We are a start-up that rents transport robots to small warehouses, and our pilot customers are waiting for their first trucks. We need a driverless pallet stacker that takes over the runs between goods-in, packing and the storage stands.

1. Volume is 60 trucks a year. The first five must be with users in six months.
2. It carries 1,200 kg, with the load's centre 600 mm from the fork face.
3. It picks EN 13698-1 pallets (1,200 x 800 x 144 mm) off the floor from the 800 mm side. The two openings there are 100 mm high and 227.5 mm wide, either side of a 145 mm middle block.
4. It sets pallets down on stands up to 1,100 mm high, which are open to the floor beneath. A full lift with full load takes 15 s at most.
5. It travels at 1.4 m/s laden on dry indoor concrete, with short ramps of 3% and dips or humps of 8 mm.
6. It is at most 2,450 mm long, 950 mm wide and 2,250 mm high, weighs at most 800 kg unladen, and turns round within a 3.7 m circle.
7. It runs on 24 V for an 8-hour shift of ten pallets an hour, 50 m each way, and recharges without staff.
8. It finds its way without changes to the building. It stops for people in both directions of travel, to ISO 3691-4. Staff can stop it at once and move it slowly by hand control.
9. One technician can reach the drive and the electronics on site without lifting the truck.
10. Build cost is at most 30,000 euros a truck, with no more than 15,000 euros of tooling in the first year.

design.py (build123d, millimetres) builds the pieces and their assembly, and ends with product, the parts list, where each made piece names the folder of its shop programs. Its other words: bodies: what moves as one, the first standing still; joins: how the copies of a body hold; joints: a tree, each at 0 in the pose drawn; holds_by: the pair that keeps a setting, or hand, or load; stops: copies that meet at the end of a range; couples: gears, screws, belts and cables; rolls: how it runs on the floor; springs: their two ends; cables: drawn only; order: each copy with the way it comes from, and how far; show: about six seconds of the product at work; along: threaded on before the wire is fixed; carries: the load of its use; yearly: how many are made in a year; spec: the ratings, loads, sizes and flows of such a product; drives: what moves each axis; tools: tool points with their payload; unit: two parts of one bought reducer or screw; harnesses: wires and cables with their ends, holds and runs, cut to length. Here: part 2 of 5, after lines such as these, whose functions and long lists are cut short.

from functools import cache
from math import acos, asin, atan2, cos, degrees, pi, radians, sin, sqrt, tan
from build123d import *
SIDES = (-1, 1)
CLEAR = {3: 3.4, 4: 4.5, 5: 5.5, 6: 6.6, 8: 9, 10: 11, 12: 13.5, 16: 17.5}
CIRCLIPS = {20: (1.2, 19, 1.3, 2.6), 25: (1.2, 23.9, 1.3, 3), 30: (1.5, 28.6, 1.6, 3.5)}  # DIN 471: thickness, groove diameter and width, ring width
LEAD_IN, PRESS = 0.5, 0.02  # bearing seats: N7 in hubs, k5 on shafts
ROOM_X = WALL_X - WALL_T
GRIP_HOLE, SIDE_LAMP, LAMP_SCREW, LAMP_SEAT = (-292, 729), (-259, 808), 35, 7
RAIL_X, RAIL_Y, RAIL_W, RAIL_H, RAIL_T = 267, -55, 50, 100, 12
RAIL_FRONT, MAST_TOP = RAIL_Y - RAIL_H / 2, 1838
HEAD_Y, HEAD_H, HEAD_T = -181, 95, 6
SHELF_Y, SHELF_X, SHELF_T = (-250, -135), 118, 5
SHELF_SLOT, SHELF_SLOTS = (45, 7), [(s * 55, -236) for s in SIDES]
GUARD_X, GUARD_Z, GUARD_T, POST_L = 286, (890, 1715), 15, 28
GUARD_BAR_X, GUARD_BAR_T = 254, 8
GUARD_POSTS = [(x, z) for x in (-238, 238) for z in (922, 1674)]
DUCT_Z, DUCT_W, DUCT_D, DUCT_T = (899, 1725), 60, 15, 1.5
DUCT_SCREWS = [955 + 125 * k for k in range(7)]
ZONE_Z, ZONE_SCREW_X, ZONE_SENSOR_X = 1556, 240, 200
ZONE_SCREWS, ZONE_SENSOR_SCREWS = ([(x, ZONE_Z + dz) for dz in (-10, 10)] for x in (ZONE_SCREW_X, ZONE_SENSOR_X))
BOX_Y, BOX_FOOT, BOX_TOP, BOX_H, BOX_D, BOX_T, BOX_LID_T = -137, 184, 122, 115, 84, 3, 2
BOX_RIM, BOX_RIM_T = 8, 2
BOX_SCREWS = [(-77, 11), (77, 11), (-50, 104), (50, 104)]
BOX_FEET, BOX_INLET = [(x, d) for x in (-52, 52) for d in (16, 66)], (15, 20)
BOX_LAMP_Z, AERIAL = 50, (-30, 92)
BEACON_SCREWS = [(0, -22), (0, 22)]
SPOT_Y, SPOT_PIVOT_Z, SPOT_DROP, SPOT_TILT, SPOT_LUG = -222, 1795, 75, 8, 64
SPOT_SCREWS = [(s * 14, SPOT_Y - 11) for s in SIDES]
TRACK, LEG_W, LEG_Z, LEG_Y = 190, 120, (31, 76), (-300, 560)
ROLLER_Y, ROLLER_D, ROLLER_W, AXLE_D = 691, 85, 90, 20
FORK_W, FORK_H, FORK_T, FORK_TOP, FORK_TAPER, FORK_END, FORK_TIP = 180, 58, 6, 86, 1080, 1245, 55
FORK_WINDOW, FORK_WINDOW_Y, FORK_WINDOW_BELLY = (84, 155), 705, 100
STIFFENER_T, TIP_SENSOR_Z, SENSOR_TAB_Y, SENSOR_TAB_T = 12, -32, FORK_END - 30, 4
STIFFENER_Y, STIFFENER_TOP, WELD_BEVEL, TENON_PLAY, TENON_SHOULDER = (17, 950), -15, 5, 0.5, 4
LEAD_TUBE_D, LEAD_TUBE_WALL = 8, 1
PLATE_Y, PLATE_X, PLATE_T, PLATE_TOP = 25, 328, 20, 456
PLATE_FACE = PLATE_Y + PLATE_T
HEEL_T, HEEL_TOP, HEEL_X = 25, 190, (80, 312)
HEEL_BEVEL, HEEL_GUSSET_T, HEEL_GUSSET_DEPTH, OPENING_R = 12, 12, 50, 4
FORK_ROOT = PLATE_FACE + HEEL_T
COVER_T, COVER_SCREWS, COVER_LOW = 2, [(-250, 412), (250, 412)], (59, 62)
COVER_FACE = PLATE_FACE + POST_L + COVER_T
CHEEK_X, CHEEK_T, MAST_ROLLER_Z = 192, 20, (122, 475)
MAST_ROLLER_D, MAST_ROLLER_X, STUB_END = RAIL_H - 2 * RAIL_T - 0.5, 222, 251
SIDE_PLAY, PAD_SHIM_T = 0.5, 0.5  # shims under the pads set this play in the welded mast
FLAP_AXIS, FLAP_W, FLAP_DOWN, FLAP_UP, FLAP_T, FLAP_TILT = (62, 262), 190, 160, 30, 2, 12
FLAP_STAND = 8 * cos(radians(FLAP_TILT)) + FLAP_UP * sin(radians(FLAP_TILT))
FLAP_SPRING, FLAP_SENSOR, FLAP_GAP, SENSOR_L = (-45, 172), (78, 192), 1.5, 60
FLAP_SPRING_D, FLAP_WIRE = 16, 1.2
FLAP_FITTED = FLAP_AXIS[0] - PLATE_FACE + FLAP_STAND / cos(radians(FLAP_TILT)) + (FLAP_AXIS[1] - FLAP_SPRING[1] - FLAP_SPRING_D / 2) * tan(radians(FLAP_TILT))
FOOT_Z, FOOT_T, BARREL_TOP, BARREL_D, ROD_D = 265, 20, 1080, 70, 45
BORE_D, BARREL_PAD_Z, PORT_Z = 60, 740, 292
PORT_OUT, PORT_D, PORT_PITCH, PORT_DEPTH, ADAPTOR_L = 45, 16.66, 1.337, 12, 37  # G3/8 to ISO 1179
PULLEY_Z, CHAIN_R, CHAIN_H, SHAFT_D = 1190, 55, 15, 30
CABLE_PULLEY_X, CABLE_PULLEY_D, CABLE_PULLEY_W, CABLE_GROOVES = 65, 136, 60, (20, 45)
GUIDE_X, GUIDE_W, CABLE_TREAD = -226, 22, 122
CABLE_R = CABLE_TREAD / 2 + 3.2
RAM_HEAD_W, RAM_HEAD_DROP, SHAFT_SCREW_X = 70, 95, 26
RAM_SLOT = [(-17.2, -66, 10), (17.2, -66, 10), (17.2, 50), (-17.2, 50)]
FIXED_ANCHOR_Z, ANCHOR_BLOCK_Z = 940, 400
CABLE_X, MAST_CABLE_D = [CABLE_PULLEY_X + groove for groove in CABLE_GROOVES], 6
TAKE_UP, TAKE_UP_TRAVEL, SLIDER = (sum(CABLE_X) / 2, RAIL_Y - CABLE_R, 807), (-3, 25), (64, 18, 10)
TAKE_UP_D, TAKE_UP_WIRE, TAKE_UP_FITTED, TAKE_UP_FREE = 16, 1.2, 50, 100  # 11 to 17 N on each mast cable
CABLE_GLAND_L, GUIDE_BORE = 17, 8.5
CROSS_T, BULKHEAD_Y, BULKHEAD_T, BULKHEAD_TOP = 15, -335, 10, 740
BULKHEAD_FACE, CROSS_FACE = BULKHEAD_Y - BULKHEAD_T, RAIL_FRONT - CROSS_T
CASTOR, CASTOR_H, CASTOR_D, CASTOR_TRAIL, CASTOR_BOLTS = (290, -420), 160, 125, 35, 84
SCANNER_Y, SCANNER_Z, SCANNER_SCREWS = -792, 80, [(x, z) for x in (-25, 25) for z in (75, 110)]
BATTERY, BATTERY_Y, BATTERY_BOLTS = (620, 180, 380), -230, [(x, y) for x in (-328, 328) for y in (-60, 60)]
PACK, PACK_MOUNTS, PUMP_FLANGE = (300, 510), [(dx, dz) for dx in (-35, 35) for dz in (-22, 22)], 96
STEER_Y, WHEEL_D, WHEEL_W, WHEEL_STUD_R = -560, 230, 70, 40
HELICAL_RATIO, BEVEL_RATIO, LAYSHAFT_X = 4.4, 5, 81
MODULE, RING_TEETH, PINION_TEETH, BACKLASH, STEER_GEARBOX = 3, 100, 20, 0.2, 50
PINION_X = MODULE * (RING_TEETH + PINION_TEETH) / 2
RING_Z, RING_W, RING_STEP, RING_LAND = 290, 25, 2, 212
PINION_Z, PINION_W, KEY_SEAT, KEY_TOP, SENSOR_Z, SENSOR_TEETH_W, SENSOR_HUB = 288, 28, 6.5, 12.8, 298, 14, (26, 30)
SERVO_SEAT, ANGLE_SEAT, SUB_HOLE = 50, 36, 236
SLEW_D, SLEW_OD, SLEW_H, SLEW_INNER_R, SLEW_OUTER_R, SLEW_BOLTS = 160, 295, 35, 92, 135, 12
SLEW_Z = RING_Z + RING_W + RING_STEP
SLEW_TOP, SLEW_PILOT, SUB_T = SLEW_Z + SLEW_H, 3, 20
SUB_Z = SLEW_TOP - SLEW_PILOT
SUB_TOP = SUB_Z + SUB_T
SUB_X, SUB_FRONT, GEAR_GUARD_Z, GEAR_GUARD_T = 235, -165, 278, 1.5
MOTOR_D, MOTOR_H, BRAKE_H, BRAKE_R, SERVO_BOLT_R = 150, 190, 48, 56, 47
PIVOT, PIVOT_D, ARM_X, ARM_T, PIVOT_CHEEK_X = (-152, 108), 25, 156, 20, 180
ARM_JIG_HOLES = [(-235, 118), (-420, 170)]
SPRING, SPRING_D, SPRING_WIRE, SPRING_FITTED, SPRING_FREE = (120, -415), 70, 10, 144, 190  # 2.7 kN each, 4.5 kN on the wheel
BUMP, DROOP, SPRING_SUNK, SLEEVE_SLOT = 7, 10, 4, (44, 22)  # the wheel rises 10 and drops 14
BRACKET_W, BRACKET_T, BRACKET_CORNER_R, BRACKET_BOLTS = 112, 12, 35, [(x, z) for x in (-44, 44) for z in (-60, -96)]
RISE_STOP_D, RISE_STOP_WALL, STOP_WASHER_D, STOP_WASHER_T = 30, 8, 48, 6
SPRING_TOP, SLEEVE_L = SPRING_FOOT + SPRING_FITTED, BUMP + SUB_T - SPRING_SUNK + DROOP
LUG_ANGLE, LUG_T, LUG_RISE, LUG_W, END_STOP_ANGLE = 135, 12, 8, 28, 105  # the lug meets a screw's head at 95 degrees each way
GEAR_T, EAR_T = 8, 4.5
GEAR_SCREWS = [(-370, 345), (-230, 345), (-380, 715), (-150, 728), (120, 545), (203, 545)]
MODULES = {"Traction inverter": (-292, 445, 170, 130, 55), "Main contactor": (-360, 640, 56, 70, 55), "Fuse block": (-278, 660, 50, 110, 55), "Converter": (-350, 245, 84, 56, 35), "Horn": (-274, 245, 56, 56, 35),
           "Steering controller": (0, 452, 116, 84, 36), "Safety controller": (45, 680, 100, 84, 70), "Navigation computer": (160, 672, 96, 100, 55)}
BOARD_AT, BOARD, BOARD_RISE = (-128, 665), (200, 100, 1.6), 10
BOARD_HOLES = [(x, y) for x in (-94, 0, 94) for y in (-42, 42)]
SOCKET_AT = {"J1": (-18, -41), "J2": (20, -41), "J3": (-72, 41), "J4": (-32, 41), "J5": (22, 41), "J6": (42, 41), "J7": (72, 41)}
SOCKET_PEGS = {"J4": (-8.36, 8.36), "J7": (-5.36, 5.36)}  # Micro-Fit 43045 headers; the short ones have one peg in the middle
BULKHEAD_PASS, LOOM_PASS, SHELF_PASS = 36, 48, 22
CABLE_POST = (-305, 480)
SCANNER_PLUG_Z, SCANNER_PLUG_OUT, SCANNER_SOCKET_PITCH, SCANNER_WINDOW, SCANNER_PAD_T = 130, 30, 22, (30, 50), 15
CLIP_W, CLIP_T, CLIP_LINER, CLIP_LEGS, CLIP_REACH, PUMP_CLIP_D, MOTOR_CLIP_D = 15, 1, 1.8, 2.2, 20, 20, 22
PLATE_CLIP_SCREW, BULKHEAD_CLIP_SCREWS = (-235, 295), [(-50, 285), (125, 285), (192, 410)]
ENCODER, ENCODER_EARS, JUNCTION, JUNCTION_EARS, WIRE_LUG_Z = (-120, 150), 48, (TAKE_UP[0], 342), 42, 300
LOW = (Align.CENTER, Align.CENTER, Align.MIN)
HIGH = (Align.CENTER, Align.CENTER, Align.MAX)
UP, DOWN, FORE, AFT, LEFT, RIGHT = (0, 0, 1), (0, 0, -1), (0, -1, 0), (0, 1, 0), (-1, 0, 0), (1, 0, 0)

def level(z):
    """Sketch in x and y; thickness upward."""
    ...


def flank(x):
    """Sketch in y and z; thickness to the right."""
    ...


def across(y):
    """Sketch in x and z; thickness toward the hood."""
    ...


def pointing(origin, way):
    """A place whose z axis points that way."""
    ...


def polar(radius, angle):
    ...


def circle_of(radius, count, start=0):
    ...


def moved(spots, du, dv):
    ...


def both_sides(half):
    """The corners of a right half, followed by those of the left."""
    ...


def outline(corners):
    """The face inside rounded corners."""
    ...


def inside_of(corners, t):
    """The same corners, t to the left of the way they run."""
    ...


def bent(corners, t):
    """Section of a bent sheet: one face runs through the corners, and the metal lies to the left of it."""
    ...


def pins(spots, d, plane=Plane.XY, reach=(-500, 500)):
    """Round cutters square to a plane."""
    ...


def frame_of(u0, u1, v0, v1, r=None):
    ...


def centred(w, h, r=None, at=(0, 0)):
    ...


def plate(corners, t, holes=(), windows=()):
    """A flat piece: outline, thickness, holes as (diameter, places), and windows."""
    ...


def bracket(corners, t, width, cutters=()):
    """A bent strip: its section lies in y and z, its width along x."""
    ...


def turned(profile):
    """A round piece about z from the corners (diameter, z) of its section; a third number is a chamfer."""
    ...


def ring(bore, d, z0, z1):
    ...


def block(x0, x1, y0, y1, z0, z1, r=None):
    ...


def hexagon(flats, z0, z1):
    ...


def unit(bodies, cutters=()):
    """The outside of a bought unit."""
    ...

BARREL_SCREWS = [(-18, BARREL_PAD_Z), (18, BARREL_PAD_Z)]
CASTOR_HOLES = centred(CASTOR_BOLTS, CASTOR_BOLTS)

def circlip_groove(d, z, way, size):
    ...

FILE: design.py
def make_shelf():
    edge = both_sides([(SHELF_X - 30, SHELF_Y[0], 10), (SHELF_X, HEAD_Y - 10, 10), (SHELF_X, SHELF_Y[1], 5)])
    return plate(edge, SHELF_T, [(CLEAR[4], [(x, BOX_Y - d) for x, d in BOX_FEET]), (SHELF_PASS, [(BOX_INLET[0], BOX_Y - BOX_INLET[1])]), (5, SPOT_SCREWS)], [centred(*SHELF_SLOT, 3, at) for at in SHELF_SLOTS])


def box_outline(inset=0):
    """The signal housing from the front."""
    corners = [(0, 0), *both_sides([(BOX_FOOT / 2, 0, 5), (BOX_FOOT / 2 - 6, 45, 40), (BOX_TOP / 2, BOX_H, 12)]), (0, 0)]
    return inside_of(corners, inset)[1:-1]


def make_signal_housing():
    depth = BOX_D - BOX_LID_T
    with BuildPart() as housing:
        with BuildSketch():
            add(outline(box_outline()))
        extrude(amount=depth, dir=UP)
        with BuildSketch(level(BOX_T)):
            add(outline(box_outline(BOX_T)))
            with Locations(*[(x * 1.04, z + (2 if z > 50 else -2)) for x, z in BOX_SCREWS]):  # bosses for the lid
                Circle(9.5, mode=Mode.SUBTRACT)
            with Locations(*{(x, 0) for x, _ in BOX_FEET}):  # ribs for the screws from the shelf
                Rectangle(12, 28, mode=Mode.SUBTRACT)
        extrude(amount=depth, dir=UP, mode=Mode.SUBTRACT)
        with BuildSketch(level(depth)):  # rim round the lid
            add(outline(box_outline()))
            add(outline(box_outline(BOX_RIM_T)), mode=Mode.SUBTRACT)
        extrude(amount=BOX_LID_T + BOX_RIM, dir=UP)
        add(pins(BOX_SCREWS, 3.3, reach=(depth - 14, depth)), mode=Mode.SUBTRACT)
        add(pins(BOX_FEET, 3.3, Plane.XZ, (-15, 0)), mode=Mode.SUBTRACT)
        add(pins([BOX_INLET], SHELF_PASS + 8, Plane.XZ, (-5, 0)), mode=Mode.SUBTRACT)
        for d, spots in ((23, [(0, 0)]), (CLEAR[4], BEACON_SCREWS)):
            add(pins(moved(spots, 0, BOX_D / 2), d, Plane.XZ, (-BOX_H, 5 - BOX_H)), mode=Mode.SUBTRACT)
        with BuildSketch(), Locations(*[(s * LAMP_SCREW, BOX_LAMP_Z) for s in SIDES]):  # bosses for the tail lamp
            Circle(5)
        extrude(amount=14, dir=UP)
        for d, spots in ((14, [(0, BOX_LAMP_Z)]), (3.3, [(s * LAMP_SCREW, BOX_LAMP_Z) for s in SIDES]), (16.5, [AERIAL])):
            add(pins(spots, d, reach=(0, 14)), mode=Mode.SUBTRACT)
    return housing.part


def make_signal_lid():
    return plate(box_outline(BOX_RIM_T + 0.3), BOX_LID_T, [(CLEAR[4], BOX_SCREWS)])


def make_spot_bracket():
    half, drop = SPOT_LUG / 2 + 3, MAST_TOP - SPOT_PIVOT_Z
    holes = [*pins([(y - SPOT_Y, x) for x, y in SPOT_SCREWS], CLEAR[5]), *pins([(0, -drop)], CLEAR[8], Plane.XZ)]
    return bracket(both_sides([(half, -drop - 14), (half, 0, 6)]), 3, 34, holes)


def make_guard():
    return plate(frame_of(-GUARD_X, GUARD_X, *GUARD_Z, 15), GUARD_T, [(10.5, GUARD_POSTS)])


def make_guard_bar():  # backs the guard along a rail, and shuts the slot there; it ends below the mast head's leads
    return plate(frame_of(RAIL_FRONT - POST_L + 0.5, RAIL_FRONT, GUARD_Z[0] + 10, GUARD_Z[1] - 35), GUARD_BAR_T)


def make_post():
    return turned([(8, 0), (22, 0), (22, POST_L, 1), (8, POST_L)])


def make_cable_duct():
    section = both_sides([(DUCT_W / 2, 0), (DUCT_W / 2, DUCT_D, 2 * DUCT_T)])
    half = (DUCT_Z[1] - DUCT_Z[0]) / 2
    outlet = block(half - 24, half, DUCT_W / 2 - 4, DUCT_W, 0, DUCT_D)
    return bracket(section, DUCT_T, 2 * half, [outlet, *pins([(z - sum(DUCT_Z) / 2, 0) for z in DUCT_SCREWS], CLEAR[4])])


def make_zone_bracket():
    return plate(frame_of(ZONE_SENSOR_X - 14, ZONE_SCREW_X + 12, ZONE_Z - 19, ZONE_Z + 19, 3), 3, [(CLEAR[5], ZONE_SCREWS), (CLEAR[4], ZONE_SENSOR_SCREWS)])


# ---------------------------------------------------------------- carriage and forks

FLAP_PLACE = Pos(0, *FLAP_AXIS) * Rot(FLAP_TILT, 0, 0)
FLAP_SEAT = (FLAP_SPRING[0], round((FLAP_PLACE.inverse() * Pos(0, PLATE_FACE + FLAP_FITTED - 2, FLAP_SPRING[1])).position.Z, 1))
FORK_FOOT = FORK_TOP - FORK_H
OPENING_HALF, OPENING_TOP = FORK_W / 2 - FORK_T + TENON_PLAY, FORK_TOP - FORK_T
JUNCTION_SCREWS = moved([(-JUNCTION_EARS, 0), (JUNCTION_EARS, 0)], *JUNCTION)


def over_leg():
    """The opening whose shoulders take a fork's two stiffeners as tenons; the support leg passes between them."""
    half, shoulder = OPENING_HALF, FORK_TOP + STIFFENER_TOP
    side = [(half, FORK_FOOT), (half, shoulder), (half - TENON_SHOULDER, shoulder), (half - TENON_SHOULDER, OPENING_TOP, OPENING_R)]
    return [(TRACK - x, *rest) for x, *rest in both_sides(side)]


def make_fork_heel():  # leads the fork's 3.7 kN m round the corner into the carriage plate
    (inner, outer), web = HEEL_X, TRACK - FORK_W / 2
    return plate([(inner, FORK_FOOT), *over_leg(), (outer, FORK_FOOT), (outer, HEEL_TOP, 20), (web, HEEL_TOP, 20), (web, FORK_TOP + 8, 8), (inner, FORK_TOP + 8, 8)], HEEL_T)


def make_carriage_plate():
    arch = [(45, 72, 15), (HEEL_X[0], FORK_FOOT)]
    with BuildPart() as back:
        add(plate(both_sides([*arch, *over_leg(), (PLATE_X, FORK_FOOT, 8), (PLATE_X, PLATE_TOP, 8)]), PLATE_T, [(18.5, [FLAP_SENSOR]), (5, JUNCTION_SCREWS)], [centred(62, 160, 20, (s * 265, 290)) for s in SIDES]))
        add(pins([FLAP_SPRING], 5), mode=Mode.SUBTRACT)
        with BuildSketch():  # bevel round each opening, which the seam to the heel fills
            half = OPENING_HALF - TENON_SHOULDER + HEEL_BEVEL
            for s in SIDES:
                add(outline(frame_of(s * TRACK - half, s * TRACK + half, 0, OPENING_TOP + HEEL_BEVEL, OPENING_R + HEEL_BEVEL)))
        extrude(amount=HEEL_BEVEL, taper=45, mode=Mode.SUBTRACT)
    return back.part


def make_heel_gusset():  # lies against a fork's inner tenon, and backs the carriage plate where the heel is notched for the flap
    low, high, rear, toe = FORK_FOOT + 8, HEEL_TOP - 22, PLATE_Y - HEEL_GUSSET_DEPTH, PLATE_Y - 6
    return plate([(PLATE_Y, low), (PLATE_Y, high), (toe, high), (rear, FORK_TOP + 24, 15), (rear, low, 15)], HEEL_GUSSET_T)


def fork_nose_line():
    return both_sides([(FORK_W / 2, FORK_TAPER + FORK_T), (FORK_TIP, FORK_END, 20)])


def make_fork():
    with BuildPart() as fork:
        with BuildSketch(across(FORK_TAPER)):
            add(bent(both_sides([(FORK_W / 2, -FORK_H), (FORK_W / 2, 0, 14)]), FORK_T))
        extrude(amount=FORK_TAPER - FORK_ROOT, dir=FORE)
        with BuildSketch():  # the top runs on to the tip, past a relief at each bend
            add(outline(fork_nose_line()))
            add(outline(frame_of(20 - FORK_W / 2, FORK_W / 2 - 20, FORK_TAPER, FORK_TAPER + FORK_T)))
        extrude(amount=FORK_T, dir=DOWN)
        with BuildSketch():  # window for the load roller
            _, near, far, _ = centred(*FORK_WINDOW, 18, (0, FORK_WINDOW_Y))
            add(outline(both_sides([near, (FORK_WINDOW_BELLY / 2, FORK_WINDOW_Y, 200), far])))
        extrude(amount=FORK_T, dir=DOWN, mode=Mode.SUBTRACT)
        with BuildSketch(Plane.YZ):  # bevel, which the butt weld to the heel fills
            Polygon((FORK_ROOT, -WELD_BEVEL), (FORK_ROOT + WELD_BEVEL, 0), (FORK_ROOT, 0), align=None)
        extrude(amount=FORK_W, both=True, mode=Mode.SUBTRACT)
    return fork.part


def make_fork_nose():
    with BuildPart() as nose:
        with BuildSketch(level(-FORK_H)):
            add(bent(both_sides([(FORK_W / 2 + 0.6, FORK_TAPER + 1.5), fork_nose_line()[1]]), FORK_T))
        extrude(amount=FORK_H - FORK_T, dir=UP)
        add(pins([(0, TIP_SENSOR_Z)], 20, across(FORK_END), (0, FORK_T)), mode=Mode.SUBTRACT)  # the tip sensor looks through it
    return nose.part


def make_sensor_tab():
    return plate(both_sides([(16, TIP_SENSOR_Z - 16, 8), (16, -FORK_T)]), SENSOR_TAB_T, [(18.5, [(0, TIP_SENSOR_Z)])])


def make_fork_stiffener():  # runs through heel and carriage plate, and is welded to both
    root, tip = STIFFENER_Y
    return plate([(root, -FORK_H), (600, -FORK_H), (tip, -34), (tip, STIFFENER_TOP), (root, STIFFENER_TOP)], STIFFENER_T)


def make_lead_tube():  # lies on the stiffener, and keeps the tip sensor's lead out of the leg's way
    return ring(LEAD_TUBE_D - 2 * LEAD_TUBE_WALL, LEAD_TUBE_D, *STIFFENER_Y)


def make_roller_cheek():
    low, high = MAST_ROLLER_Z[0] - 40, MAST_ROLLER_Z[1] + 40
    edge = [(PLATE_Y, low), (PLATE_Y, PLATE_TOP - 15), (RAIL_Y + 40, PLATE_TOP - 15, 15), (RAIL_Y + 40, high, 15), (RAIL_Y - 40, high, 15), (RAIL_Y - 40, low, 15)]
    return plate(edge, CHEEK_T, [(25, [(RAIL_Y, z) for z in MAST_ROLLER_Z])])


def make_roller_stub():  # z = 0 on the cheek
    d, collar, end = 30 + PRESS / 2, MAST_ROLLER_X - CHEEK_X - CHEEK_T, STUB_END - CHEEK_X - CHEEK_T
    return turned([(0, 3 - CHEEK_T), (24.95, 3 - CHEEK_T, 1), (24.95, 0), (38, 0), (38, collar), (d, collar), *circlip_groove(d, collar + 23.9, 1, 30), (d, end, 1), (12, end), (12, end - 10), (11.8, end - 10), (11.8, end - 12), (0, end - 15.5)])


def make_mast_roller():
    return turned([(55, 0), (MAST_ROLLER_D, 0, 1.5), (MAST_ROLLER_D, 28, 1.5), (62 - PRESS, 28, LEAD_IN), (62 - PRESS, 3), (55, 3)])


def make_side_pad():  # pressed into a reamed hole, and shut in by the rail
    t = RAIL_X - RAIL_T - STUB_END - PAD_SHIM_T - SIDE_PLAY
    return turned([(0, -8), (12.1, -8, LEAD_IN), (12.1, 0), (28, 0), (28, t, 1), (0, t)])


def make_anchor_block():
    return plate(both_sides([(30, -16, 8), (42, PLATE_Y)]), PLATE_T, [(CLEAR[16], [(0, RAIL_Y + CHAIN_R)])])


def make_wire_lug():
    return plate(both_sides([(12, RAIL_Y - 12, 8), (12, PLATE_Y)]), 8, [(6, [(0, RAIL_Y)])])


def make_cover_block():
    return plate(frame_of(PLATE_FACE, COVER_LOW[0] + 10, COVER_LOW[1] - 12, COVER_LOW[1] + 12), 12, [(6, [COVER_LOW])])


def make_carriage_cover():
    x, face, rear, t = PLATE_X + COVER_T, COVER_FACE, PLATE_FACE + 1, COVER_T
    with BuildPart() as cover:
        with BuildSketch(level(45)):
            add(bent(both_sides([(x, rear), (x, face, 2 * t)]), t))
        extrude(amount=PLATE_TOP - 45 - 3 * t, dir=UP)
        with BuildSketch(Plane.YZ):  # top flange
            add(bent([(face, PLATE_TOP - 20), (face, PLATE_TOP, 2 * t), (rear, PLATE_TOP)], t))
        extrude(amount=x - 3 * t, both=True)
        with BuildSketch(across(face)):  # open over the forks and round the flap
            add(outline(both_sides([(292, 0), (292, FORK_TOP + 8, 8), (FLAP_W / 2 + 4, FORK_TOP + 8), (FLAP_W / 2 + 4, FLAP_AXIS[1] + FLAP_UP + 10, 4)])))
            with Locations(*COVER_SCREWS):
                Circle(CLEAR[8] / 2)
        extrude(amount=t, dir=FORE, mode=Mode.SUBTRACT)
        add(pins([COVER_LOW], CLEAR[6], Plane.YZ), mode=Mode.SUBTRACT)
    return cover.part


def make_flap_block():  # its upper edge stops the flap
    half = FLAP_W / 2 - 2 * FLAP_T
    with BuildPart() as hinge:
        add(block(-half, half, PLATE_FACE - FLAP_AXIS[0], 8, -10, FLAP_UP))
        for s in SIDES:
            add(pointing((s * half, 0, 0), (s, 0, 0)) * turned([(0, 0), (6, 0), (6, -19.9), (0, -21.7)]), mode=Mode.SUBTRACT)
    return hinge.part


def make_pallet_flap():
    back, top = PLATE_FACE - FLAP_AXIS[0], FLAP_UP + 2
    with BuildPart() as flap:
        with BuildSketch(level(-FLAP_DOWN)):
            add(bent(both_sides([(FLAP_W / 2, back), (FLAP_W / 2, FLAP_STAND + FLAP_T, 2 * FLAP_T)]), FLAP_T))
        extrude(amount=FLAP_DOWN + top, dir=UP)
        with BuildSketch(Plane.YZ):
            Polygon((back, -60), (-8, -25), (-8, top), (back, top), align=None)
            Circle(5.15)  # it swings on the heads of two M6 cap screws
        extrude(amount=FLAP_W, both=True, mode=Mode.SUBTRACT)
        with BuildSketch(Plane.XZ):
            add(outline(centred(20, 22, 4, (0, -85))))
            with Locations(FLAP_SEAT):
                Circle(CLEAR[5] / 2)
        extrude(amount=30, both=True, mode=Mode.SUBTRACT)
    return flap.part


def make_flap_spring():
    return ring(FLAP_SPRING_D - 2 * FLAP_WIRE, FLAP_SPRING_D, 0, FLAP_FITTED)


# ---------------------------------------------------------------- ram head and mast cables

GLAND_SPOTS = [(x - TAKE_UP[0], 0) for x in CABLE_X]


def ram_head_side():
    return outline([(-30, -RAM_HEAD_DROP), (30, -RAM_HEAD_DROP), (30, 30, 25), (-30, 30, 25)])


def make_ram_head():
    with BuildPart() as head:
        with BuildSketch(Plane.YZ):
            add(ram_head_side())
            Circle(SHAFT_D / 2, mode=Mode.SUBTRACT)
        extrude(amount=RAM_HEAD_W / 2, both=True)
        with BuildSketch(Plane.XZ):
            add(outline(RAM_SLOT))
        extrude(amount=30, both=True, mode=Mode.SUBTRACT)
        add(pins([(0, 0)], 25, reach=(-RAM_HEAD_DROP, -55)), mode=Mode.SUBTRACT)
        add(pins([(0, 15 - RAM_HEAD_DROP), (SHAFT_SCREW_X, 0)], 8, Plane.XZ, (-30, 0)), mode=Mode.SUBTRACT)  # set screws
    return head.part


def make_cross_shaft():
    d, pin, end = SHAFT_D - 0.04, 19.9, CABLE_PULLEY_X + CABLE_PULLEY_W + 0.5
    start = GUIDE_X - GUIDE_W - 6
    return turned([(0, start), (pin, start, 1), *circlip_groove(pin, GUIDE_X - GUIDE_W - 0.4, -1, 20), (pin, GUIDE_X), (d, GUIDE_X, 1), (d, CABLE_PULLEY_X, 1), (pin, CABLE_PULLEY_X), (pin, end, LEAD_IN), (8, end), (8, end - 20), (0, end - 20)])


def make_chain_pulley():
    tread, rim = 2 * CHAIN_R - CHAIN_H, 2 * CHAIN_R + 4
    return turned([(55 - PRESS, -16, LEAD_IN), (rim, -16, 1), (rim, -12), (tread, -12), (tread, 12), (rim, 12), (rim, 16, 1), (55 - PRESS, 16, LEAD_IN)])


def make_cable_pulley():
    grooves = [corner for z in CABLE_GROOVES for corner in ((CABLE_PULLEY_D, z - 5), (CABLE_TREAD, z - 5), (CABLE_TREAD, z + 5), (CABLE_PULLEY_D, z + 5))]
    return turned([(20, 0), (CABLE_PULLEY_D, 0, 2), *grooves, (CABLE_PULLEY_D, CABLE_PULLEY_W, 2), (20, CABLE_PULLEY_W)])


def make_guide_roller():
    d = RAIL_H - 2 * RAIL_T - 2
    return turned([(20, 0), (d, 0, 2), (d, GUIDE_W, 2), (20, GUIDE_W)])


def make_cable_keeper():
    top = CABLE_PULLEY_D / 2 + 6
    return bracket([(3, -14), (3, top, 6), (5 - CABLE_PULLEY_W, top)], 3, 26, pins([(0, 0)], CLEAR[8], Plane.XZ))


def make_cable_slider():  # its two glands grip the mast cables, and it gives way as the chain lengthens
    return plate(centred(*SLIDER[:2]), SLIDER[2], [(GUIDE_BORE, [(0, 0)]), (12, GLAND_SPOTS)])


def make_tensioner_spring():
    return ring(TAKE_UP_D - 2 * TAKE_UP_WIRE, TAKE_UP_D, 0, TAKE_UP_FITTED)


# ---------------------------------------------------------------- subframe, suspension and steering gear

SLEW_OUTER_HOLES, SLEW_INNER_HOLES = circle_of(SLEW_OUTER_R, SLEW_BOLTS, 15), circle_of(SLEW_INNER_R, SLEW_BOLTS, 180)
SERVO_HOLES, ANGLE_HOLES = [polar(SERVO_BOLT_R, a) for a in (-110, -35, 35, 110)], [(0, -36), (0, 36)]
SPRING_SEATS = [(s * SPRING[0], SPRING[1]) for s in SIDES]
END_STOPS = [polar(SLEW_OUTER_R, LUG_ANGLE + s * END_STOP_ANGLE) for s in SIDES]
LUG_HOLES = [polar(SLEW_INNER_R, s * 180 / SLEW_BOLTS) for s in SIDES]
GEAR_GUARD_HOLES = [place for s in SIDES for place in (pointing((s * 35, SUB_FRONT, SUB_T / 2), FORE), *[pointing((s * SUB_X, y, SUB_T / 2), (s, 0, 0)) for y in (-12, 12)])]


def subframe_blank():
    edge = both_sides([(80, SUB_FRONT, 60), (SUB_X, -55, 30), (SUB_X, 55, 20), (180, 85, 20), (180, 185, 8)])
    holes = [(10, SLEW_OUTER_HOLES), (SERVO_SEAT, [(PINION_X, 0)]), (8, moved(SERVO_HOLES, PINION_X, 0)), (ANGLE_SEAT, [(-PINION_X, 0)]), (5, moved(ANGLE_HOLES, -PINION_X, 0)), (12, END_STOPS), (SUB_HOLE, [(0, 0)])]
    with BuildPart() as blank:
        add(plate(edge, SUB_T, holes))
        with BuildSketch(), Locations(*moved(SPRING_SEATS, 0, -STEER_Y)):
            SlotOverall(*SLEEVE_SLOT, rotation=90)
        extrude(amount=SUB_T, dir=UP, mode=Mode.SUBTRACT)
    return blank.part


def make_subframe_plate():  # about the steering axis
    with BuildPart() as subframe:
        add(subframe_blank())
        add(pins(moved(SPRING_SEATS, 0, -STEER_Y), SPRING_D + 2, level(SUB_T), (-SPRING_SUNK, 0)), mode=Mode.SUBTRACT)
        Cylinder(SLEW_OD / 2 + 0.1, SLEW_PILOT, align=LOW, mode=Mode.SUBTRACT)
        add([place * turned([(0, 0), (5, 0), (5, -12), (0, -13.3)]) for place in GEAR_GUARD_HOLES], mode=Mode.SUBTRACT)
    return subframe.part


def make_right_gear_guard():  # a pan round the pinion's mesh; z = 0 under the subframe plate
    t, floor = GEAR_GUARD_T, GEAR_GUARD_Z - SUB_Z
    rim = [(1, SUB_FRONT - t), (78, SUB_FRONT - t), (SUB_X + t, -50), (SUB_X + t, 45), (137, 80)]
    flat = inside_of(rim, 3 * t)
    with BuildPart() as pan:
        with BuildSketch(level(floor)):
            add(outline([*flat, (1, flat[-1][1])]))
            Circle(RING_LAND / 2 + 3, mode=Mode.SUBTRACT)
        extrude(amount=t, dir=UP)
        for a, b, top in zip(map(Vector, flat), map(Vector, flat[1:]), (SUB_T - 2, -1) * 2):
            add(Plane((a + b) / 2, a - b, UP).location * bracket([(-t, floor), (3 * t, floor, 2 * t), (3 * t, top)], t, (b - a).length - 1))
        for place in GEAR_GUARD_HOLES[3:]:
            add(pins([(0, 0)], 6, Plane(place), (0, t)), mode=Mode.SUBTRACT)
        add(pins([(20, RING_Z + RING_W / 2 - SUB_Z)], 8, across(SUB_FRONT), (0, t)), mode=Mode.SUBTRACT)  # for the grease gun
    return pan.part


def make_left_gear_guard():
    with BuildPart() as pan:
        add(make_right_gear_guard())
        mirror(about=Plane.YZ, mode=Mode.REPLACE)
    return pan.part


def make_subframe_arm():
    (y, z), front, rear = PIVOT, -470, -385
    edge = [(y + 27, z - 28, 24), (y + 27, z + 26, 24), (rear, 175, 30), (rear, SUB_Z), (front, SUB_Z), (front + 15, 100, 60)]
    return plate(edge, ARM_T, [(32, [PIVOT]), (CLEAR[6], ARM_JIG_HOLES)])


def make_pivot_pin():  # z = 0 under the head
    d, grip = PIVOT_D - 0.04, PIVOT_CHEEK_X + ARM_T - ARM_X + 0.5
    return turned([(0, -6), (38, -6, 1), (38, 0), (d, 0), *circlip_groove(d, grip + 0.1, 1, PIVOT_D), (d, grip + 6, 1), (0, grip + 6)])


def make_drive_spring():
    return ring(SPRING_D - 2 * SPRING_WIRE, SPRING_D, 0, SPRING_FITTED)


def make_rise_stop():  # inside the spring
    return ring(RISE_STOP_D - 2 * RISE_STOP_WALL, RISE_STOP_D, BUMP - SPRING_FITTED, -STOP_WASHER_T)


def make_stop_sleeve():  # the washer under it limits the drop
    return turned([(13, 0), (20, 0), (20, SLEEVE_L, LEAD_IN), (13, SLEEVE_L)])


def make_stop_washer():  # a second one centres the top of the spring
    return turned([(13, 0), (STOP_WASHER_D, 0), (STOP_WASHER_D, STOP_WASHER_T, LEAD_IN), (13, STOP_WASHER_T)])


def make_spring_bracket():  # z = 0 on the spring; its round corners let the motor's cable clamp swing by with the wheel risen
    section = [(BULKHEAD_FACE, -112), (BULKHEAD_FACE, BRACKET_T, BRACKET_T + 20), (SPRING[1] - SPRING_D / 2 - 2, BRACKET_T)]
    with BuildPart() as seat:
        add(bracket(section, BRACKET_T, BRACKET_W, [*pins([(0, SPRING[1])], CLEAR[12]), *pins(BRACKET_BOLTS, CLEAR[10], Plane.XZ)]))
        fillet(seat.edges().filter_by(Axis.Z).group_by(Axis.Y)[0], BRACKET_CORNER_R)
    return seat.part


def make_steering_lug():  # on two of the motor's screws; x points away from the steering axis
    half = [(MOTOR_D / 2 + 1.5, -36, 6), (102, -36, 10), (120, -LUG_W / 2, 10), (SLEW_OUTER_R + 8, -LUG_W / 2, 3)]
    return plate([*half, *[(u, -v, r) for u, v, r in half[::-1]]], LUG_T, [(CLEAR[10], LUG_HOLES)])


def spur_outline(teeth):
    """Involute teeth of 20 degrees; a tooth lies on +x."""
    pitch_r, pressure = MODULE * teeth / 2, radians(20)
    base, tip, root = pitch_r * cos(pressure), pitch_r + MODULE, pitch_r - 1.25 * MODULE
    involute = lambda r: tan(acos(min(base / r, 1))) - acos(min(base / r, 1))
    half = lambda r: degrees((pi * MODULE / 2 - BACKLASH) / (2 * pitch_r) + involute(pitch_r) - involute(r))
    low, edges = max(base, root), []
    for k in range(teeth):
        at = lambda r, s, k=k: polar(r, 360 * k / teeth + s * half(r))
        edges += [Edge.make_three_point_arc(at(low, s), at((low + tip) / 2, s), at(tip, s)) for s in SIDES]
        edges += [Edge.make_line(at(tip, -1), at(tip, 1)), Edge.make_line(at(root, 1), at(root, -1, k + 1))]
        edges += [Edge.make_line(at(root, s), at(low, s)) for s in SIDES if low > root]
    return Face(Wire(edges))


def make_ring_gear():
    with BuildPart() as gear:
        with BuildSketch():
            add(spur_outline(RING_TEETH))
        extrude(amount=RING_W, dir=UP)
        Cylinder(RING_LAND / 2, RING_W + RING_STEP, align=LOW)
        Hole(SLEW_D / 2)
        with Locations(*SLEW_INNER_HOLES):
            Hole(CLEAR[10] / 2)
    return gear.part


def make_steering_pinion():  # keyway to DIN 6885
    with BuildPart() as pinion:
        with BuildSketch():
            add(spur_outline(PINION_TEETH))
            Circle(10, mode=Mode.SUBTRACT)
            Rectangle(KEY_TOP, 6, align=(Align.MIN, Align.CENTER), mode=Mode.SUBTRACT)
        extrude(amount=PINION_W, dir=UP)
    return pinion.part


def make_sensor_pinion():
    with BuildPart() as pinion:
        with BuildSketch():
            add(spur_outline(PINION_TEETH))
        extrude(amount=SENSOR_TEETH_W, dir=UP)
        Cylinder(SENSOR_HUB[0] / 2, SENSOR_HUB[1], align=LOW)
        Hole(5)
        add(pins([(0, SENSOR_HUB[1] - 6)], 4, Plane.YZ, (-20, 0)), mode=Mode.SUBTRACT)
    return pinion.part


# ---------------------------------------------------------------- electronics plate and board

def module_ears(name):
    x, z, _, h, _ = MODULES[name]
    return [(x, z + s * (h / 2 + 7)) for s in SIDES]


def make_electronics_plate():  # also the inverters' heat spreader
    edge = [(-395, 200), (-246, 200), (-246, 270), (-179, 270), (-179, 535), (-61, 535), (-61, 390), (61, 390), (61, 535), (215, 535), (215, BULKHEAD_TOP), (-395, BULKHEAD_TOP)]
    return plate([(*corner, 5) for corner in edge], GEAR_T, [(CLEAR[6], GEAR_SCREWS), (6, [PLATE_CLIP_SCREW]), (5, [ear for name in MODULES for ear in module_ears(name)]), (3, moved(BOARD_HOLES, *BOARD_AT))])


def make_cable_post():  # holds the fixed end of the motor's cable loop
    return bracket([(-ROOM_X, -440), (-ROOM_X, -485, 8), (CABLE_POST[0] - 4, -485, 4), (CABLE_POST[0] - 4, STEER_Y - 15)], 4, 40, pins([(0, STEER_Y + CLIP_REACH)], 6, Plane.XZ))


def make_io_board():
    pegs = [(x + dx, y + (4.32 if y > 0 else -4.32)) for ref, (x, y) in SOCKET_AT.items() for dx in SOCKET_PEGS.get(ref, [0])]
    return plate(centred(*BOARD[:2]), BOARD[2], [(3.2, BOARD_HOLES), (3, pegs)])


# ---------------------------------------------------------------- standard parts

def rod(d, z0, z1):
    return Pos(0, 0, z0) * Solid.make_cylinder(d / 2, z1 - z0)

@cache
def standard(name):
    """A screw, nut or washer, from its name."""
    kind, size = name.split()
    d, length = (*map(float, size.lstrip("M").split("x")), 0)[:2]
    flats = {4: 7, 5: 8, 6: 10, 8: 13, 10: 16, 12: 18, 16: 24}.get(d)
    shank = [(0, -length), (d, -length, 0.1 * d), (d, 0)]
    if kind == "ISO4762":
        head = {3: 5.5, 5: 8.5}.get(d, flats)
        return unit([turned([*shank, (head, 0), (head, d, 0.08 * d), (0, d)])], [hexagon(0.8 * d, 0.45 * d, d)])
    if kind in ("ISO7380", "TAPPING"):
        head, h = (1.9 if d < 6 else 1.75) * d, (0.55 if kind == "ISO7380" else 0.8) * d
        return unit([turned([*shank, (head, 0), (head, 0.15 * h), (0.88 * head, 0.45 * h), (0.68 * head, 0.78 * h), (0.42 * head, h), (0, h)])], [hexagon(0.6 * d, 0.3 * h, h)])
    if kind == "ISO10642":
        return unit([turned([*shank[:2], (d, -0.62 * d), (2.24 * d, 0), (0, 0)])], [hexagon(0.65 * d, -0.4 * d, 0)])
    if kind == "ISO4017":
        return unit([turned([*shank, (0, 0)]), hexagon(flats, 0, 0.625 * d)])
    if kind == "ISO4026":
        return unit([turned([*shank, (0, 0)])], [hexagon(d / 2, -0.5 * d, 0)])
    if kind == "ISO7089":
        return ring(d + 0.4, 2 * d, 0, 1.6)
    h = d / 2 if kind == "ISO4035" else {4: 3.2, 5: 4.7, 6: 5.2, 12: 10.8, 16: 14.8}[d]
    return unit([hexagon(flats, 0, h), *[rod(1.4 * d, h, 1.2 * d)] * (kind == "ISO10511")], pins([(0, 0)], d))


@cache
def make_circlip(size):
    t, groove, _, width = CIRCLIPS[size]
    lugs = [Pos(s * 3.8, -groove / 2 - 1.6) * rod(4.6, 0, t) for s in SIDES]
    return unit([Pos(0, 0.5) * rod(groove + 2 * width - 1, 0, t), *lugs], [rod(groove, 0, t), block(-1.6, 1.6, -size, 0, 0, t), *pins([(s * 3.8, -groove / 2 - 1.8) for s in SIDES], 2)])


def make_panel_nut(d):
    return unit([hexagon(d + 4, 0, 4)], pins([(0, 0)], d))


def make_pinion_key():
    with BuildPart() as key:
        with BuildSketch():
            SlotOverall(20, 6)
        extrude(amount=6)
        chamfer(key.edges().filter_by(Plane.XY), 0.3)
    return key.part


def make_pivot_bush():
    return turned([(25, -16.5, 0.6), (32, -16.5, 0.6), (32, 0), (39, 0), (39, 3.5, 0.6), (25, 3.5, 0.6)])


def make_eye_bolt():
    return unit([turned([(0, -27), (16, -27, 1.5), (16, 0), (35, 0), (35, 5), (22, 12), (0, 12)]), Pos(0, 0, 30.5) * Rot(90, 0, 0) * Solid.make_torus(24.5, 7)])


def make_hood_peg():
    return turned([(0, -23), (6, -23), (9.2, -19.5), (9.2, -18.2), (8, -17), (8, -10), (12, -10), (12, 2), (6, 2), (6, 16, LEAD_IN), (0, 16)])


def make_peg_grommet():
    return turned([(8, -5, 0.2), (11.5, -5), (13.6, -3), (12, -3), (12, 0), (16, 0, 0.5), (16, 2, 0.5), (8, 2, 0.2)])


def make_grommet(hole, t):  # the plate lies from z = 0 to t
    return turned([(hole - 5, -2.5), (hole - 1, -2.5), (hole + 3, 0), (hole, 0), (hole, t), (hole + 6, t), (hole + 6, t + 2, LEAD_IN), (hole - 5, t + 2, LEAD_IN)])


def make_cable_gland():  # z = 0 on its shoulder
    return unit([turned([(0, -8), (12, -8, LEAD_IN), (12, 0), (14, 0), (14, CABLE_GLAND_L, 3), (0, CABLE_GLAND_L)]), *[Rot(0, 0, 30) * hexagon(15, *span) for span in ((0, 4), (7, 13))]], pins([(0, 0)], MAST_CABLE_D))


def clip_height(d):
    return d / 2 + CLIP_LINER + CLIP_T


def make_clip_band(d):
    """A P-clip on z = 0: the bundle runs along y, and the screw stands on +x."""
    r, bend, upper, tip = clip_height(d) - CLIP_T / 2, 2 * CLIP_T, CLIP_LEGS - CLIP_T / 2, CLIP_REACH + CLIP_W / 2
    fall = degrees(asin((clip_height(d) - upper - bend) / (r + bend)))
    knee = polar(r + bend, fall)[0]
    with BuildPart() as band:
        with BuildLine(Plane.XZ) as path:
            Line((tip, CLIP_T / 2), (0, CLIP_T / 2))
            CenterArc((0, clip_height(d)), r, -90, -270 - fall)
            CenterArc((knee, upper + bend), bend, 180 - fall, 90 + fall)
            Line((knee, upper), (tip, upper))
        with BuildSketch(Plane((tip, 0, CLIP_T / 2), AFT, LEFT)):
            Rectangle(CLIP_W, CLIP_T)
        sweep(path=path.line)
        add(pins([(CLIP_REACH, 0)], 6.4, reach=(0, CLIP_LEGS + 1)), mode=Mode.SUBTRACT)
    return band.part


def make_clip_liner(d):
    return unit([across(0).location * Pos(0, clip_height(d)) * ring(d, d + 2 * CLIP_LINER, -CLIP_W / 2, CLIP_W / 2)])


# ---------------------------------------------------------------- wheels

def make_load_roller():
    half, seat = ROLLER_W / 2, 47 - PRESS
    return turned([(seat, -half, LEAD_IN), (ROLLER_D, -half, 3), (ROLLER_D, half, 3), (seat, half, LEAD_IN), (seat, half - 14), (41, half - 14), (41, 14 - half), (seat, 14 - half)])


def make_drive_tyre():
    return turned([(190, -WHEEL_W / 2), (WHEEL_D, -WHEEL_W / 2, 5), (WHEEL_D, WHEEL_W / 2, 5), (190, WHEEL_W / 2)])


def make_drive_rim():
    half = WHEEL_W / 2
    return unit([turned([(50, -4), (150, -4), (172, -half), (190, -half), (190, half), (176, half), (160, 8), (50, 8)])], pins(circle_of(WHEEL_STUD_R, 5), 13))


def make_castor_top():
    return unit([block(-55, 55, -55, 55, CASTOR_H - 10, CASTOR_H, 10), rod(84, CASTOR_H - 17, CASTOR_H - 10), rod(20, CASTOR_H - 27, CASTOR_H - 17), rod(36, CASTOR_H - 30, CASTOR_H - 26.1)], pins(CASTOR_HOLES, 10))


def make_castor_fork():
    top = CASTOR_H - 26
    web = Solid.extrude(flank(-7) * outline([(-40, top), (CASTOR_TRAIL - 20, 45, 12), (CASTOR_TRAIL + 20, 45, 12), (40, top)]), (14, 0, 0))
    axle = flank(0).location * Pos(CASTOR_TRAIL, CASTOR_D / 2) * turned([(0, -42), (30, -42), (30, -39.2), (20, -39.2), (20, 39.2), (30, 39.2), (30, 42), (0, 42)])
    return unit([rod(90, top, top + 9), web, axle], [rod(20.1, top - 1, CASTOR_H), rod(38, top - 5, top)])


def make_castor_wheel():
    return turned([(20.1, 7.2), (40, 7.2), (40, 9), (CASTOR_D, 9, 3), (CASTOR_D, 39, 3), (20.1, 39)])


# ---------------------------------------------------------------- drive unit; z = 0 on the floor under the steering axis

AXLE = flank(0).location * Pos(0, WHEEL_D / 2)
MOTOR_TOP = SLEW_TOP + MOTOR_H
MOTOR_STUDS = [(y, SLEW_TOP + 62) for y in (-24, 0, 24)]
MOTOR_PAD_X, MOTOR_CLIP_Z = -92, SLEW_TOP + 165
SERVO_OUTLET = 150
ROTOR_END, ROTOR_KEY_Z, ROTOR_KEY_SEAT, INPUT_SCREW_Z = 292, 307, 6, 274  # IEC 60072 shaft end 19 with key 6 and centre hole M6


def make_gear_case():
    lay = Pos(LAYSHAFT_X, 0)
    shell = [rod(RING_LAND, 238, RING_Z), rod(SLEW_D - 0.06, RING_Z, SLEW_Z + 10), lay * rod(150, 238, 275), block(44, 130, -45, 45, WHEEL_D / 2, 238, 15), AXLE * rod(176, 44, 130), AXLE * rod(84, 24, 44)]
    room = [lay * rod(138, 245, 268), rod(50, 245, 340), rod(130, 282, 340), lay * rod(52, 160, 246), AXLE * rod(160, 56, 130), AXLE * rod(62, 24, 56)]
    return unit(shell, [*room, *pins(SLEW_INNER_HOLES, 10, reach=(RING_Z - 20, RING_Z))])


def make_gear_cover():
    return turned([(0, 134), (62, 134), (62, 115), (78, 115), (84, 130), (176, 130), (176, 137, 2), (90, 141), (0, 141)])


def make_input_pinion():
    pinion = turned([(11, 247), (29.6, 247), (29.6, 268), (36, 268), (36, 322), (19, 322, LEAD_IN), (19, ROTOR_END), (CLEAR[6], ROTOR_END), (CLEAR[6], INPUT_SCREW_Z), (11, INPUT_SCREW_Z)])
    return unit([pinion], [block(0, ROTOR_KEY_SEAT + 6.3, -3, 3, ROTOR_END, 322)])


def make_layshaft():
    return turned([(0, 170), (22, 170), (30, 190), (25, 194), (25, 248), (131.6, 248), (131.6, 266), (0, 266)])


def make_wheel_shaft():
    shaft = turned([(0, -4), (49.95, -4), (49.95, 8), (110, 8), (110, 22), (40, 22), (40, 38), (30, 38), (30, 100), (106, 100), (110, 92.5), (150, 96.5), (150, 112), (30, 112), (30, 133), (0, 133)])
    return unit([shaft, *pins(circle_of(WHEEL_STUD_R, 5), 12, reach=(-20, 8))])


def make_motor_housing():
    x, z0, z1 = MOTOR_PAD_X, SLEW_TOP, MOTOR_TOP
    shell = turned([(52, z0 - 10), (SLEW_D - 0.06, z0 - 10, 1), (SLEW_D - 0.06, z0), (210, z0), (210, z0 + 12, 1), (MOTOR_D, z0 + 12), (MOTOR_D, z1, 4), (52, z1), (52, z1 - 20), (138, z1 - 20), (138, z0 + 12), (52, z0 + 12)])
    terminals = [block(x, -70, -35, 35, z0 + 45, z0 + 80, 3), *pins(MOTOR_STUDS, 6, Plane.YZ, (x - 12, x)), Rot(0, 0, 45) * block(-98, -70, -15, 15, z0 + 14, z0 + 34, 3)]
    barriers = [block(x - 14, x, s * 12 - 1, s * 12 + 1, z0 + 45, z0 + 74) for s in SIDES]
    clip_pad = block(x, -70, -14, 28, MOTOR_CLIP_Z - 12, MOTOR_CLIP_Z + 12, 3)
    return unit([shell, *terminals, *barriers, clip_pad], [*pins(SLEW_INNER_HOLES, CLEAR[10], reach=(z0, z0 + 12)), *pins([(CLIP_REACH, MOTOR_CLIP_Z)], 6, Plane.YZ, (x, x + 14))])


def make_motor_rotor():
    z0, z1 = SLEW_TOP, MOTOR_TOP
    shaft_end = [(0, ROTOR_END + 16), (6, ROTOR_END + 16), (6, ROTOR_END), (18.98, ROTOR_END, 1), (18.98, z0 - 12)]
    rotor = turned([*shaft_end, (25, z0 - 12), (25, z0 + 40), (79, z0 + 40), (79, z1 - 48), (25, z1 - 48), (25, z1), (19, z1), (19, z1 + BRAKE_H + 20), (0, z1 + BRAKE_H + 20)])
    return unit([rotor], [flank(ROTOR_KEY_SEAT).location * block(-3, 3, ROTOR_KEY_Z - 10.1, ROTOR_KEY_Z + 10.1, 0, 6, 2.95)])


def make_brake_body():
    return unit([turned([(42, 9.2), (128, 9.2), (128, BRAKE_H, 2), (42, BRAKE_H)]), *pins(circle_of(BRAKE_R, 3, 90), 10, reach=(0, 10))])


def make_motor_encoder():
    return turned([(19.2, 0), (60, 0), (60, 28, 2), (0, 28), (0, 22), (19.2, 22)])


def make_slew_outer():
    raceway = [(228.2, SLEW_H), (228.2, 27), (247.2, 17.5), (228.2, 8), (228.2, 0)]
    return unit([turned([(SLEW_OD, 0, 1), (SLEW_OD, SLEW_H, 1), *raceway])], [*pins(SLEW_OUTER_HOLES, CLEAR[10]), *pins(SLEW_OUTER_HOLES, 17.5, reach=(0, 11))])


def make_slew_inner():
    return unit([turned([(SLEW_D, 0, 1), (228, 0), (228, 8), (247, 17.5), (228, 27), (228, SLEW_H), (SLEW_D, SLEW_H, 1)])], pins(SLEW_INNER_HOLES, CLEAR[10]))


def make_servo_housing():  # z = 0 on the subframe plate
    nose = PINION_Z + PINION_W + 3 - SUB_TOP
    shell = turned([(25.1, nose), (SERVO_SEAT - 0.04, nose, 1), (SERVO_SEAT - 0.04, 0), (108, 0), (108, 8), (76, 8), (76, 215, 3), (0, 215), (0, 180), (12.1, 180), (12.1, 170), (42, 170), (42, 85), (12.1, 85), (12.1, 75), (62, 75), (62, 10), (25.1, 10)])
    return unit([shell, Rot(0, 0, SERVO_OUTLET) * block(30, 46, -9, 9, 80, 135, 3)], pins(SERVO_HOLES, CLEAR[8]))


def make_servo_output():
    seat = PINION_Z - SUB_TOP
    shaft = turned([(0, seat - 5), (19.98, seat - 5, 1), *circlip_groove(19.98, seat, -1, 20), (19.98, seat + PINION_W), (25, seat + PINION_W), (25, 10.1), (60, 10.1), (60, 70), (13, 70), (13, 40), (0, 40)])
    return unit([shaft], [flank(KEY_SEAT).location * block(-3, 3, seat + 3.9, seat + 24.1, 0, 6, 2.95)])


def make_servo_rotor():
    return turned([(0, 42), (12, 42), (12, 85.2), (40, 85.2), (40, 169.8), (12, 169.8), (12, 179), (0, 179)])


def make_angle_encoder():  # z = 0 on the subframe plate
    nose = SENSOR_Z + SENSOR_HUB[1] + 2 - SUB_TOP
    shell = turned([(10.05, nose), (ANGLE_SEAT - 0.04, nose, 1), (ANGLE_SEAT - 0.04, 0), (58, 0), (58, 45, 2), (0, 45), (0, 15), (24, 15), (24, 10), (10.05, 10)])
    return unit([shell, block(-10, 10, -44, -20, 0, 4, 5), block(-10, 10, 20, 44, 0, 4, 5), rod(12, 45, 55)], pins(ANGLE_HOLES, CLEAR[5]))


def make_angle_shaft():
    return unit([rod(9.98, SENSOR_Z - SUB_TOP, 12), rod(22, 10.1, 14.9)], [block(-6, -4.5, -5, 5, SENSOR_Z - SUB_TOP, SENSOR_Z + SENSOR_HUB[1] - SUB_TOP)])


# ---------------------------------------------------------------- hydraulics and chain

PISTON_Z, PISTON_L, GLAND_L = FOOT_Z + 50, 90, 50
PUMP_STUDS, PUMP_SCREWS = [(-16, 95), (16, 95)], centred(PUMP_FLANGE, PUMP_FLANGE, at=(0, -55))


def make_cylinder_barrel():
    tube = turned([(0, FOOT_Z - 18), (30, FOOT_Z - 18, 1), (30, FOOT_Z), (BARREL_D, FOOT_Z, 1), (BARREL_D, BARREL_TOP, 2), (55, BARREL_TOP), (55, BARREL_TOP - 8), (ROD_D + 0.1, BARREL_TOP - 8), (ROD_D + 0.1, BARREL_TOP - GLAND_L),
                   (BORE_D, BARREL_TOP - GLAND_L), (BORE_D, PISTON_Z), (10, PISTON_Z), (10, PORT_Z - 8), (0, PORT_Z - 8)])
    front = RAIL_FRONT - RAIL_Y
    lugs = [block(-28, 28, front, -31, BARREL_PAD_Z - 15, BARREL_PAD_Z + 15), block(-26, 26, -CHAIN_R - 17, -31, FIXED_ANCHOR_Z, FIXED_ANCHOR_Z + PLATE_T, 6), *pins([(0, PORT_Z)], 28, Plane.XZ, (25, PORT_OUT))]
    holes = [*pins(BARREL_SCREWS, 8, across(front), (-14, 0)), *pins([(0, -CHAIN_R)], CLEAR[16], reach=(900, 1000)), *pins([(0, PORT_Z)], 5, Plane.XZ, (0, PORT_OUT))]
    return unit([tube, *lugs], [*holes, *pins([(0, PORT_Z)], PORT_D, Plane.XZ, (PORT_OUT - PORT_DEPTH - 2, PORT_OUT))])


def make_port_adaptor():  # brings the hose's nut out in front of the cross plate
    return unit([rod(PORT_D, -PORT_DEPTH, 0), hexagon(22, 0, ADAPTOR_L - 11), rod(18, 0, ADAPTOR_L)], pins([(0, 0)], 8))


def make_cylinder_rod():
    top, crown = PULLEY_Z - RAM_HEAD_DROP, PISTON_Z + PISTON_L
    d = BORE_D - 0.1
    return turned([(0, PISTON_Z), (d, PISTON_Z, 1), (d, PISTON_Z + 15), (50, PISTON_Z + 15), (50, PISTON_Z + 25), (d, PISTON_Z + 25), (d, crown, 1), (ROD_D, crown), (ROD_D, top), (24.95, top), (24.95, top + 27, 1), (0, top + 27)])


def make_chain_anchor():  # z = 0 on top of its lug
    return unit([rod(16, -50, 25), block(-14, 14, -10, 10, 25, 65, 3), *pins([(0, 55)], 6, Plane.YZ, (-17, 17))], [block(-8, 8, -10, 10, 40, 51), block(-8, 8, -10, 10, 59, 65)])


def make_pack_manifold():  # the middle of its back is the origin
    ports = [block(-37, -13, -155, -108, -12, 12, 4), block(10, 46, -160, -108, -18, 18, 4)]
    tank = Pos(0, -55) * turned([(0, -260), (140, -260, 12), (140, -55), (100, -40), (0, -40)])
    return unit([block(-55, 55, -110, 0, -40, 40, 3), tank, *ports], [*pins(PACK_MOUNTS, 8, Plane.XZ, (0, 24)), *pins(PUMP_SCREWS, 6, reach=(25, 40))])


def make_pack_motor():
    shell = [block(-55, 55, -55, 55, 40, 48, 3), turned([(0, 48), (108, 48), (124, 60), (124, 235, 6), (0, 235)])]
    return unit([*shell, block(-70, -50, -30, 30, 80, 110, 3), *pins(PUMP_STUDS, 8, Plane.YZ, (-84, -70))], pins(centred(PUMP_FLANGE, PUMP_FLANGE), CLEAR[6]))


# ---------------------------------------------------------------- electrics

def make_battery():
    (w, d, h), ear = BATTERY, BATTERY_BOLTS[-1][0] + 15
    sockets = [block(-308, -180, 48, 85, h, h + 40, 4), block(200, 245, -78, 12, h, h + 34, 4)]
    handles = [block(s * 110 - 6, s * 110 + 6, -55, 55, h, h + 14, 4) for s in SIDES]
    return unit([block(-w / 2, w / 2, -d / 2, d / 2, 0, h, 6), block(-ear, ear, -d / 2 + 10, d / 2 - 10, 0, 4, 6), *sockets, *handles], pins(BATTERY_BOLTS, CLEAR[8]))


MODULE_STUDS = {"Traction inverter": {"B+": (-68, 45), "B-": (-30, 45), "0V": (8, 45), "P+": (-70, -45), "P-": (-42, -45), "U": (0, -45), "V": (28, -45), "W": (56, -45)},
                "Main contactor": {"in": (0, 18), "out": (0, -18)}, "Fuse block": {"in": (0, 38), "main": (-12, -5), "steer": (12, -38), "control": (-12, -38)}}


def make_module(name):
    """A cased unit with two ears and its terminal studs; z points out of the electronics plate."""
    _, _, w, h, d = MODULES[name]
    case = rod(w, 0, d) if name == "Horn" else block(-w / 2, w / 2, -h / 2, h / 2, 0, d, 5)
    studs = pins(MODULE_STUDS.get(name, {}).values(), 6, reach=(d, d + 12))
    return unit([case, block(-9, 9, -h / 2 - 14, h / 2 + 14, 0, EAR_T, 4), *studs], pins([(0, s * (h / 2 + 7)) for s in SIDES], CLEAR[5]))


def make_scanner_body():  # hung upside down; its back is y = 0, with the system plug's sockets for signals and Ethernet
    w, h = (size / 2 - 3 for size in SCANNER_WINDOW)
    sockets = pins([(0, SCANNER_PLUG_Z + s * SCANNER_SOCKET_PITCH / 2) for s in SIDES], 14, Plane.XZ, (-SCANNER_PLUG_OUT, 0))
    return unit([block(-51, 51, -105, 0, 62, 152, 10), block(-w, w, 0, SCANNER_PLUG_OUT - 8, SCANNER_PLUG_Z - h, SCANNER_PLUG_Z + h), *sockets], pins(SCANNER_SCREWS, 5, Plane.XZ, (0, 12)))


def make_scanner_head():
    return turned([(0, 0), (78, 0, 4), (94, 55), (94, 62), (0, 62)])


def make_height_encoder():  # z points out of the cross plate
    return unit([block(-40, 40, -40, 40, 0, 62, 8), block(-56, 56, -10, 10, 0, 4, 4), rod(12, -18, 0), *pins([(0, 50)], 14, Plane.XZ, (40, 52))], pins([(s * ENCODER_EARS, 0) for s in SIDES], CLEAR[5]))


def make_junction_box():
    glands = pins(moved(GLAND_SPOTS, 0, PLATE_Y - RAIL_Y - CABLE_R), 15, Plane.XZ, (-40 - CABLE_GLAND_L, -40))
    return unit([block(-34, 34, -40, 40, 0, 28, 4), block(-50, 50, -9, 9, 0, 4, 4), *glands], pins([(s * JUNCTION_EARS, 0) for s in SIDES], CLEAR[5]))


def make_barrel_sensor():  # z = 0 at its face
    return turned([(0, -SENSOR_L), (14, -SENSOR_L), (14, 3 - SENSOR_L), (18, 3 - SENSOR_L), (18, 0, 0.5), (0, 0)])


def make_zone_sensor():
    return unit([block(-9, 9, -16, 34, 0, 8, 2)], pins([(0, -10), (0, 10)], 4))


def make_oval_lamp():
    with BuildPart() as lamp:
        for z, w, h in ((0, 102, 47), (7, 99, 44), (14, 62, 26)):
            with BuildSketch(level(z)):
                Ellipse(w / 2, h / 2)
        loft(ruled=True)
        Cylinder(6, 6, align=HIGH)
        with Locations(*[(s * LAMP_SCREW, 0, 14) for s in SIDES]):
            CounterBoreHole(CLEAR[4] / 2, 4.5, 14 - LAMP_SEAT)
    return lamp.part


def make_spot_body():  # about its pivot; it shines along -y
    with BuildPart() as spot:
        for y, w, h in ((30, 110, 70), (10, 152, 98), (-32, 158, 102)):
            with BuildSketch(across(y)), Locations((0, -SPOT_DROP)):
                Ellipse(w / 2, h / 2)
        loft(ruled=True)
        add(block(-SPOT_LUG / 2, SPOT_LUG / 2, -12, 10, -35, 11))
        add(pins([(0, 0)], 8, Plane.YZ), mode=Mode.SUBTRACT)
    return spot.part


def make_spot_lens():
    return turned([(0, 0), (68, 0), (66, 4), (48, 10), (24, 13), (0, 14)])


def panel_device(head, d=22, depth=42):
    """A one-piece switch, lamp or socket for a round panel hole: its head's profile, and a threaded barrel behind."""
    return turned([(0, -depth), (d - 2, -depth), (d - 2, -14), (d, -14), (d, 0), *head, (0, head[-1][1])])


def make_stop_button():
    return panel_device([(29, 0), (29, 5), (38, 5), (38, 14), (32, 19), (16, 21)])


def make_push_button():
    return panel_device([(29, 0), (29, 6, 1), (22, 6), (22, 8)])


def make_selector():
    return unit([panel_device([(29, 0), (29, 10, 2), (20, 10)]), block(-4, 4, -13, 13, 10, 28, 3)])


def make_key_switch():
    bow = flank(-2).location * block(-12, 12, 19, 41, 0, 4, 8)
    return unit([panel_device([(29, 0), (29, 10, 2), (18, 10), (18, 14)]), block(-1, 1, -4, 4, 14, 21), bow], pins([(0, 35)], 5, Plane.YZ))
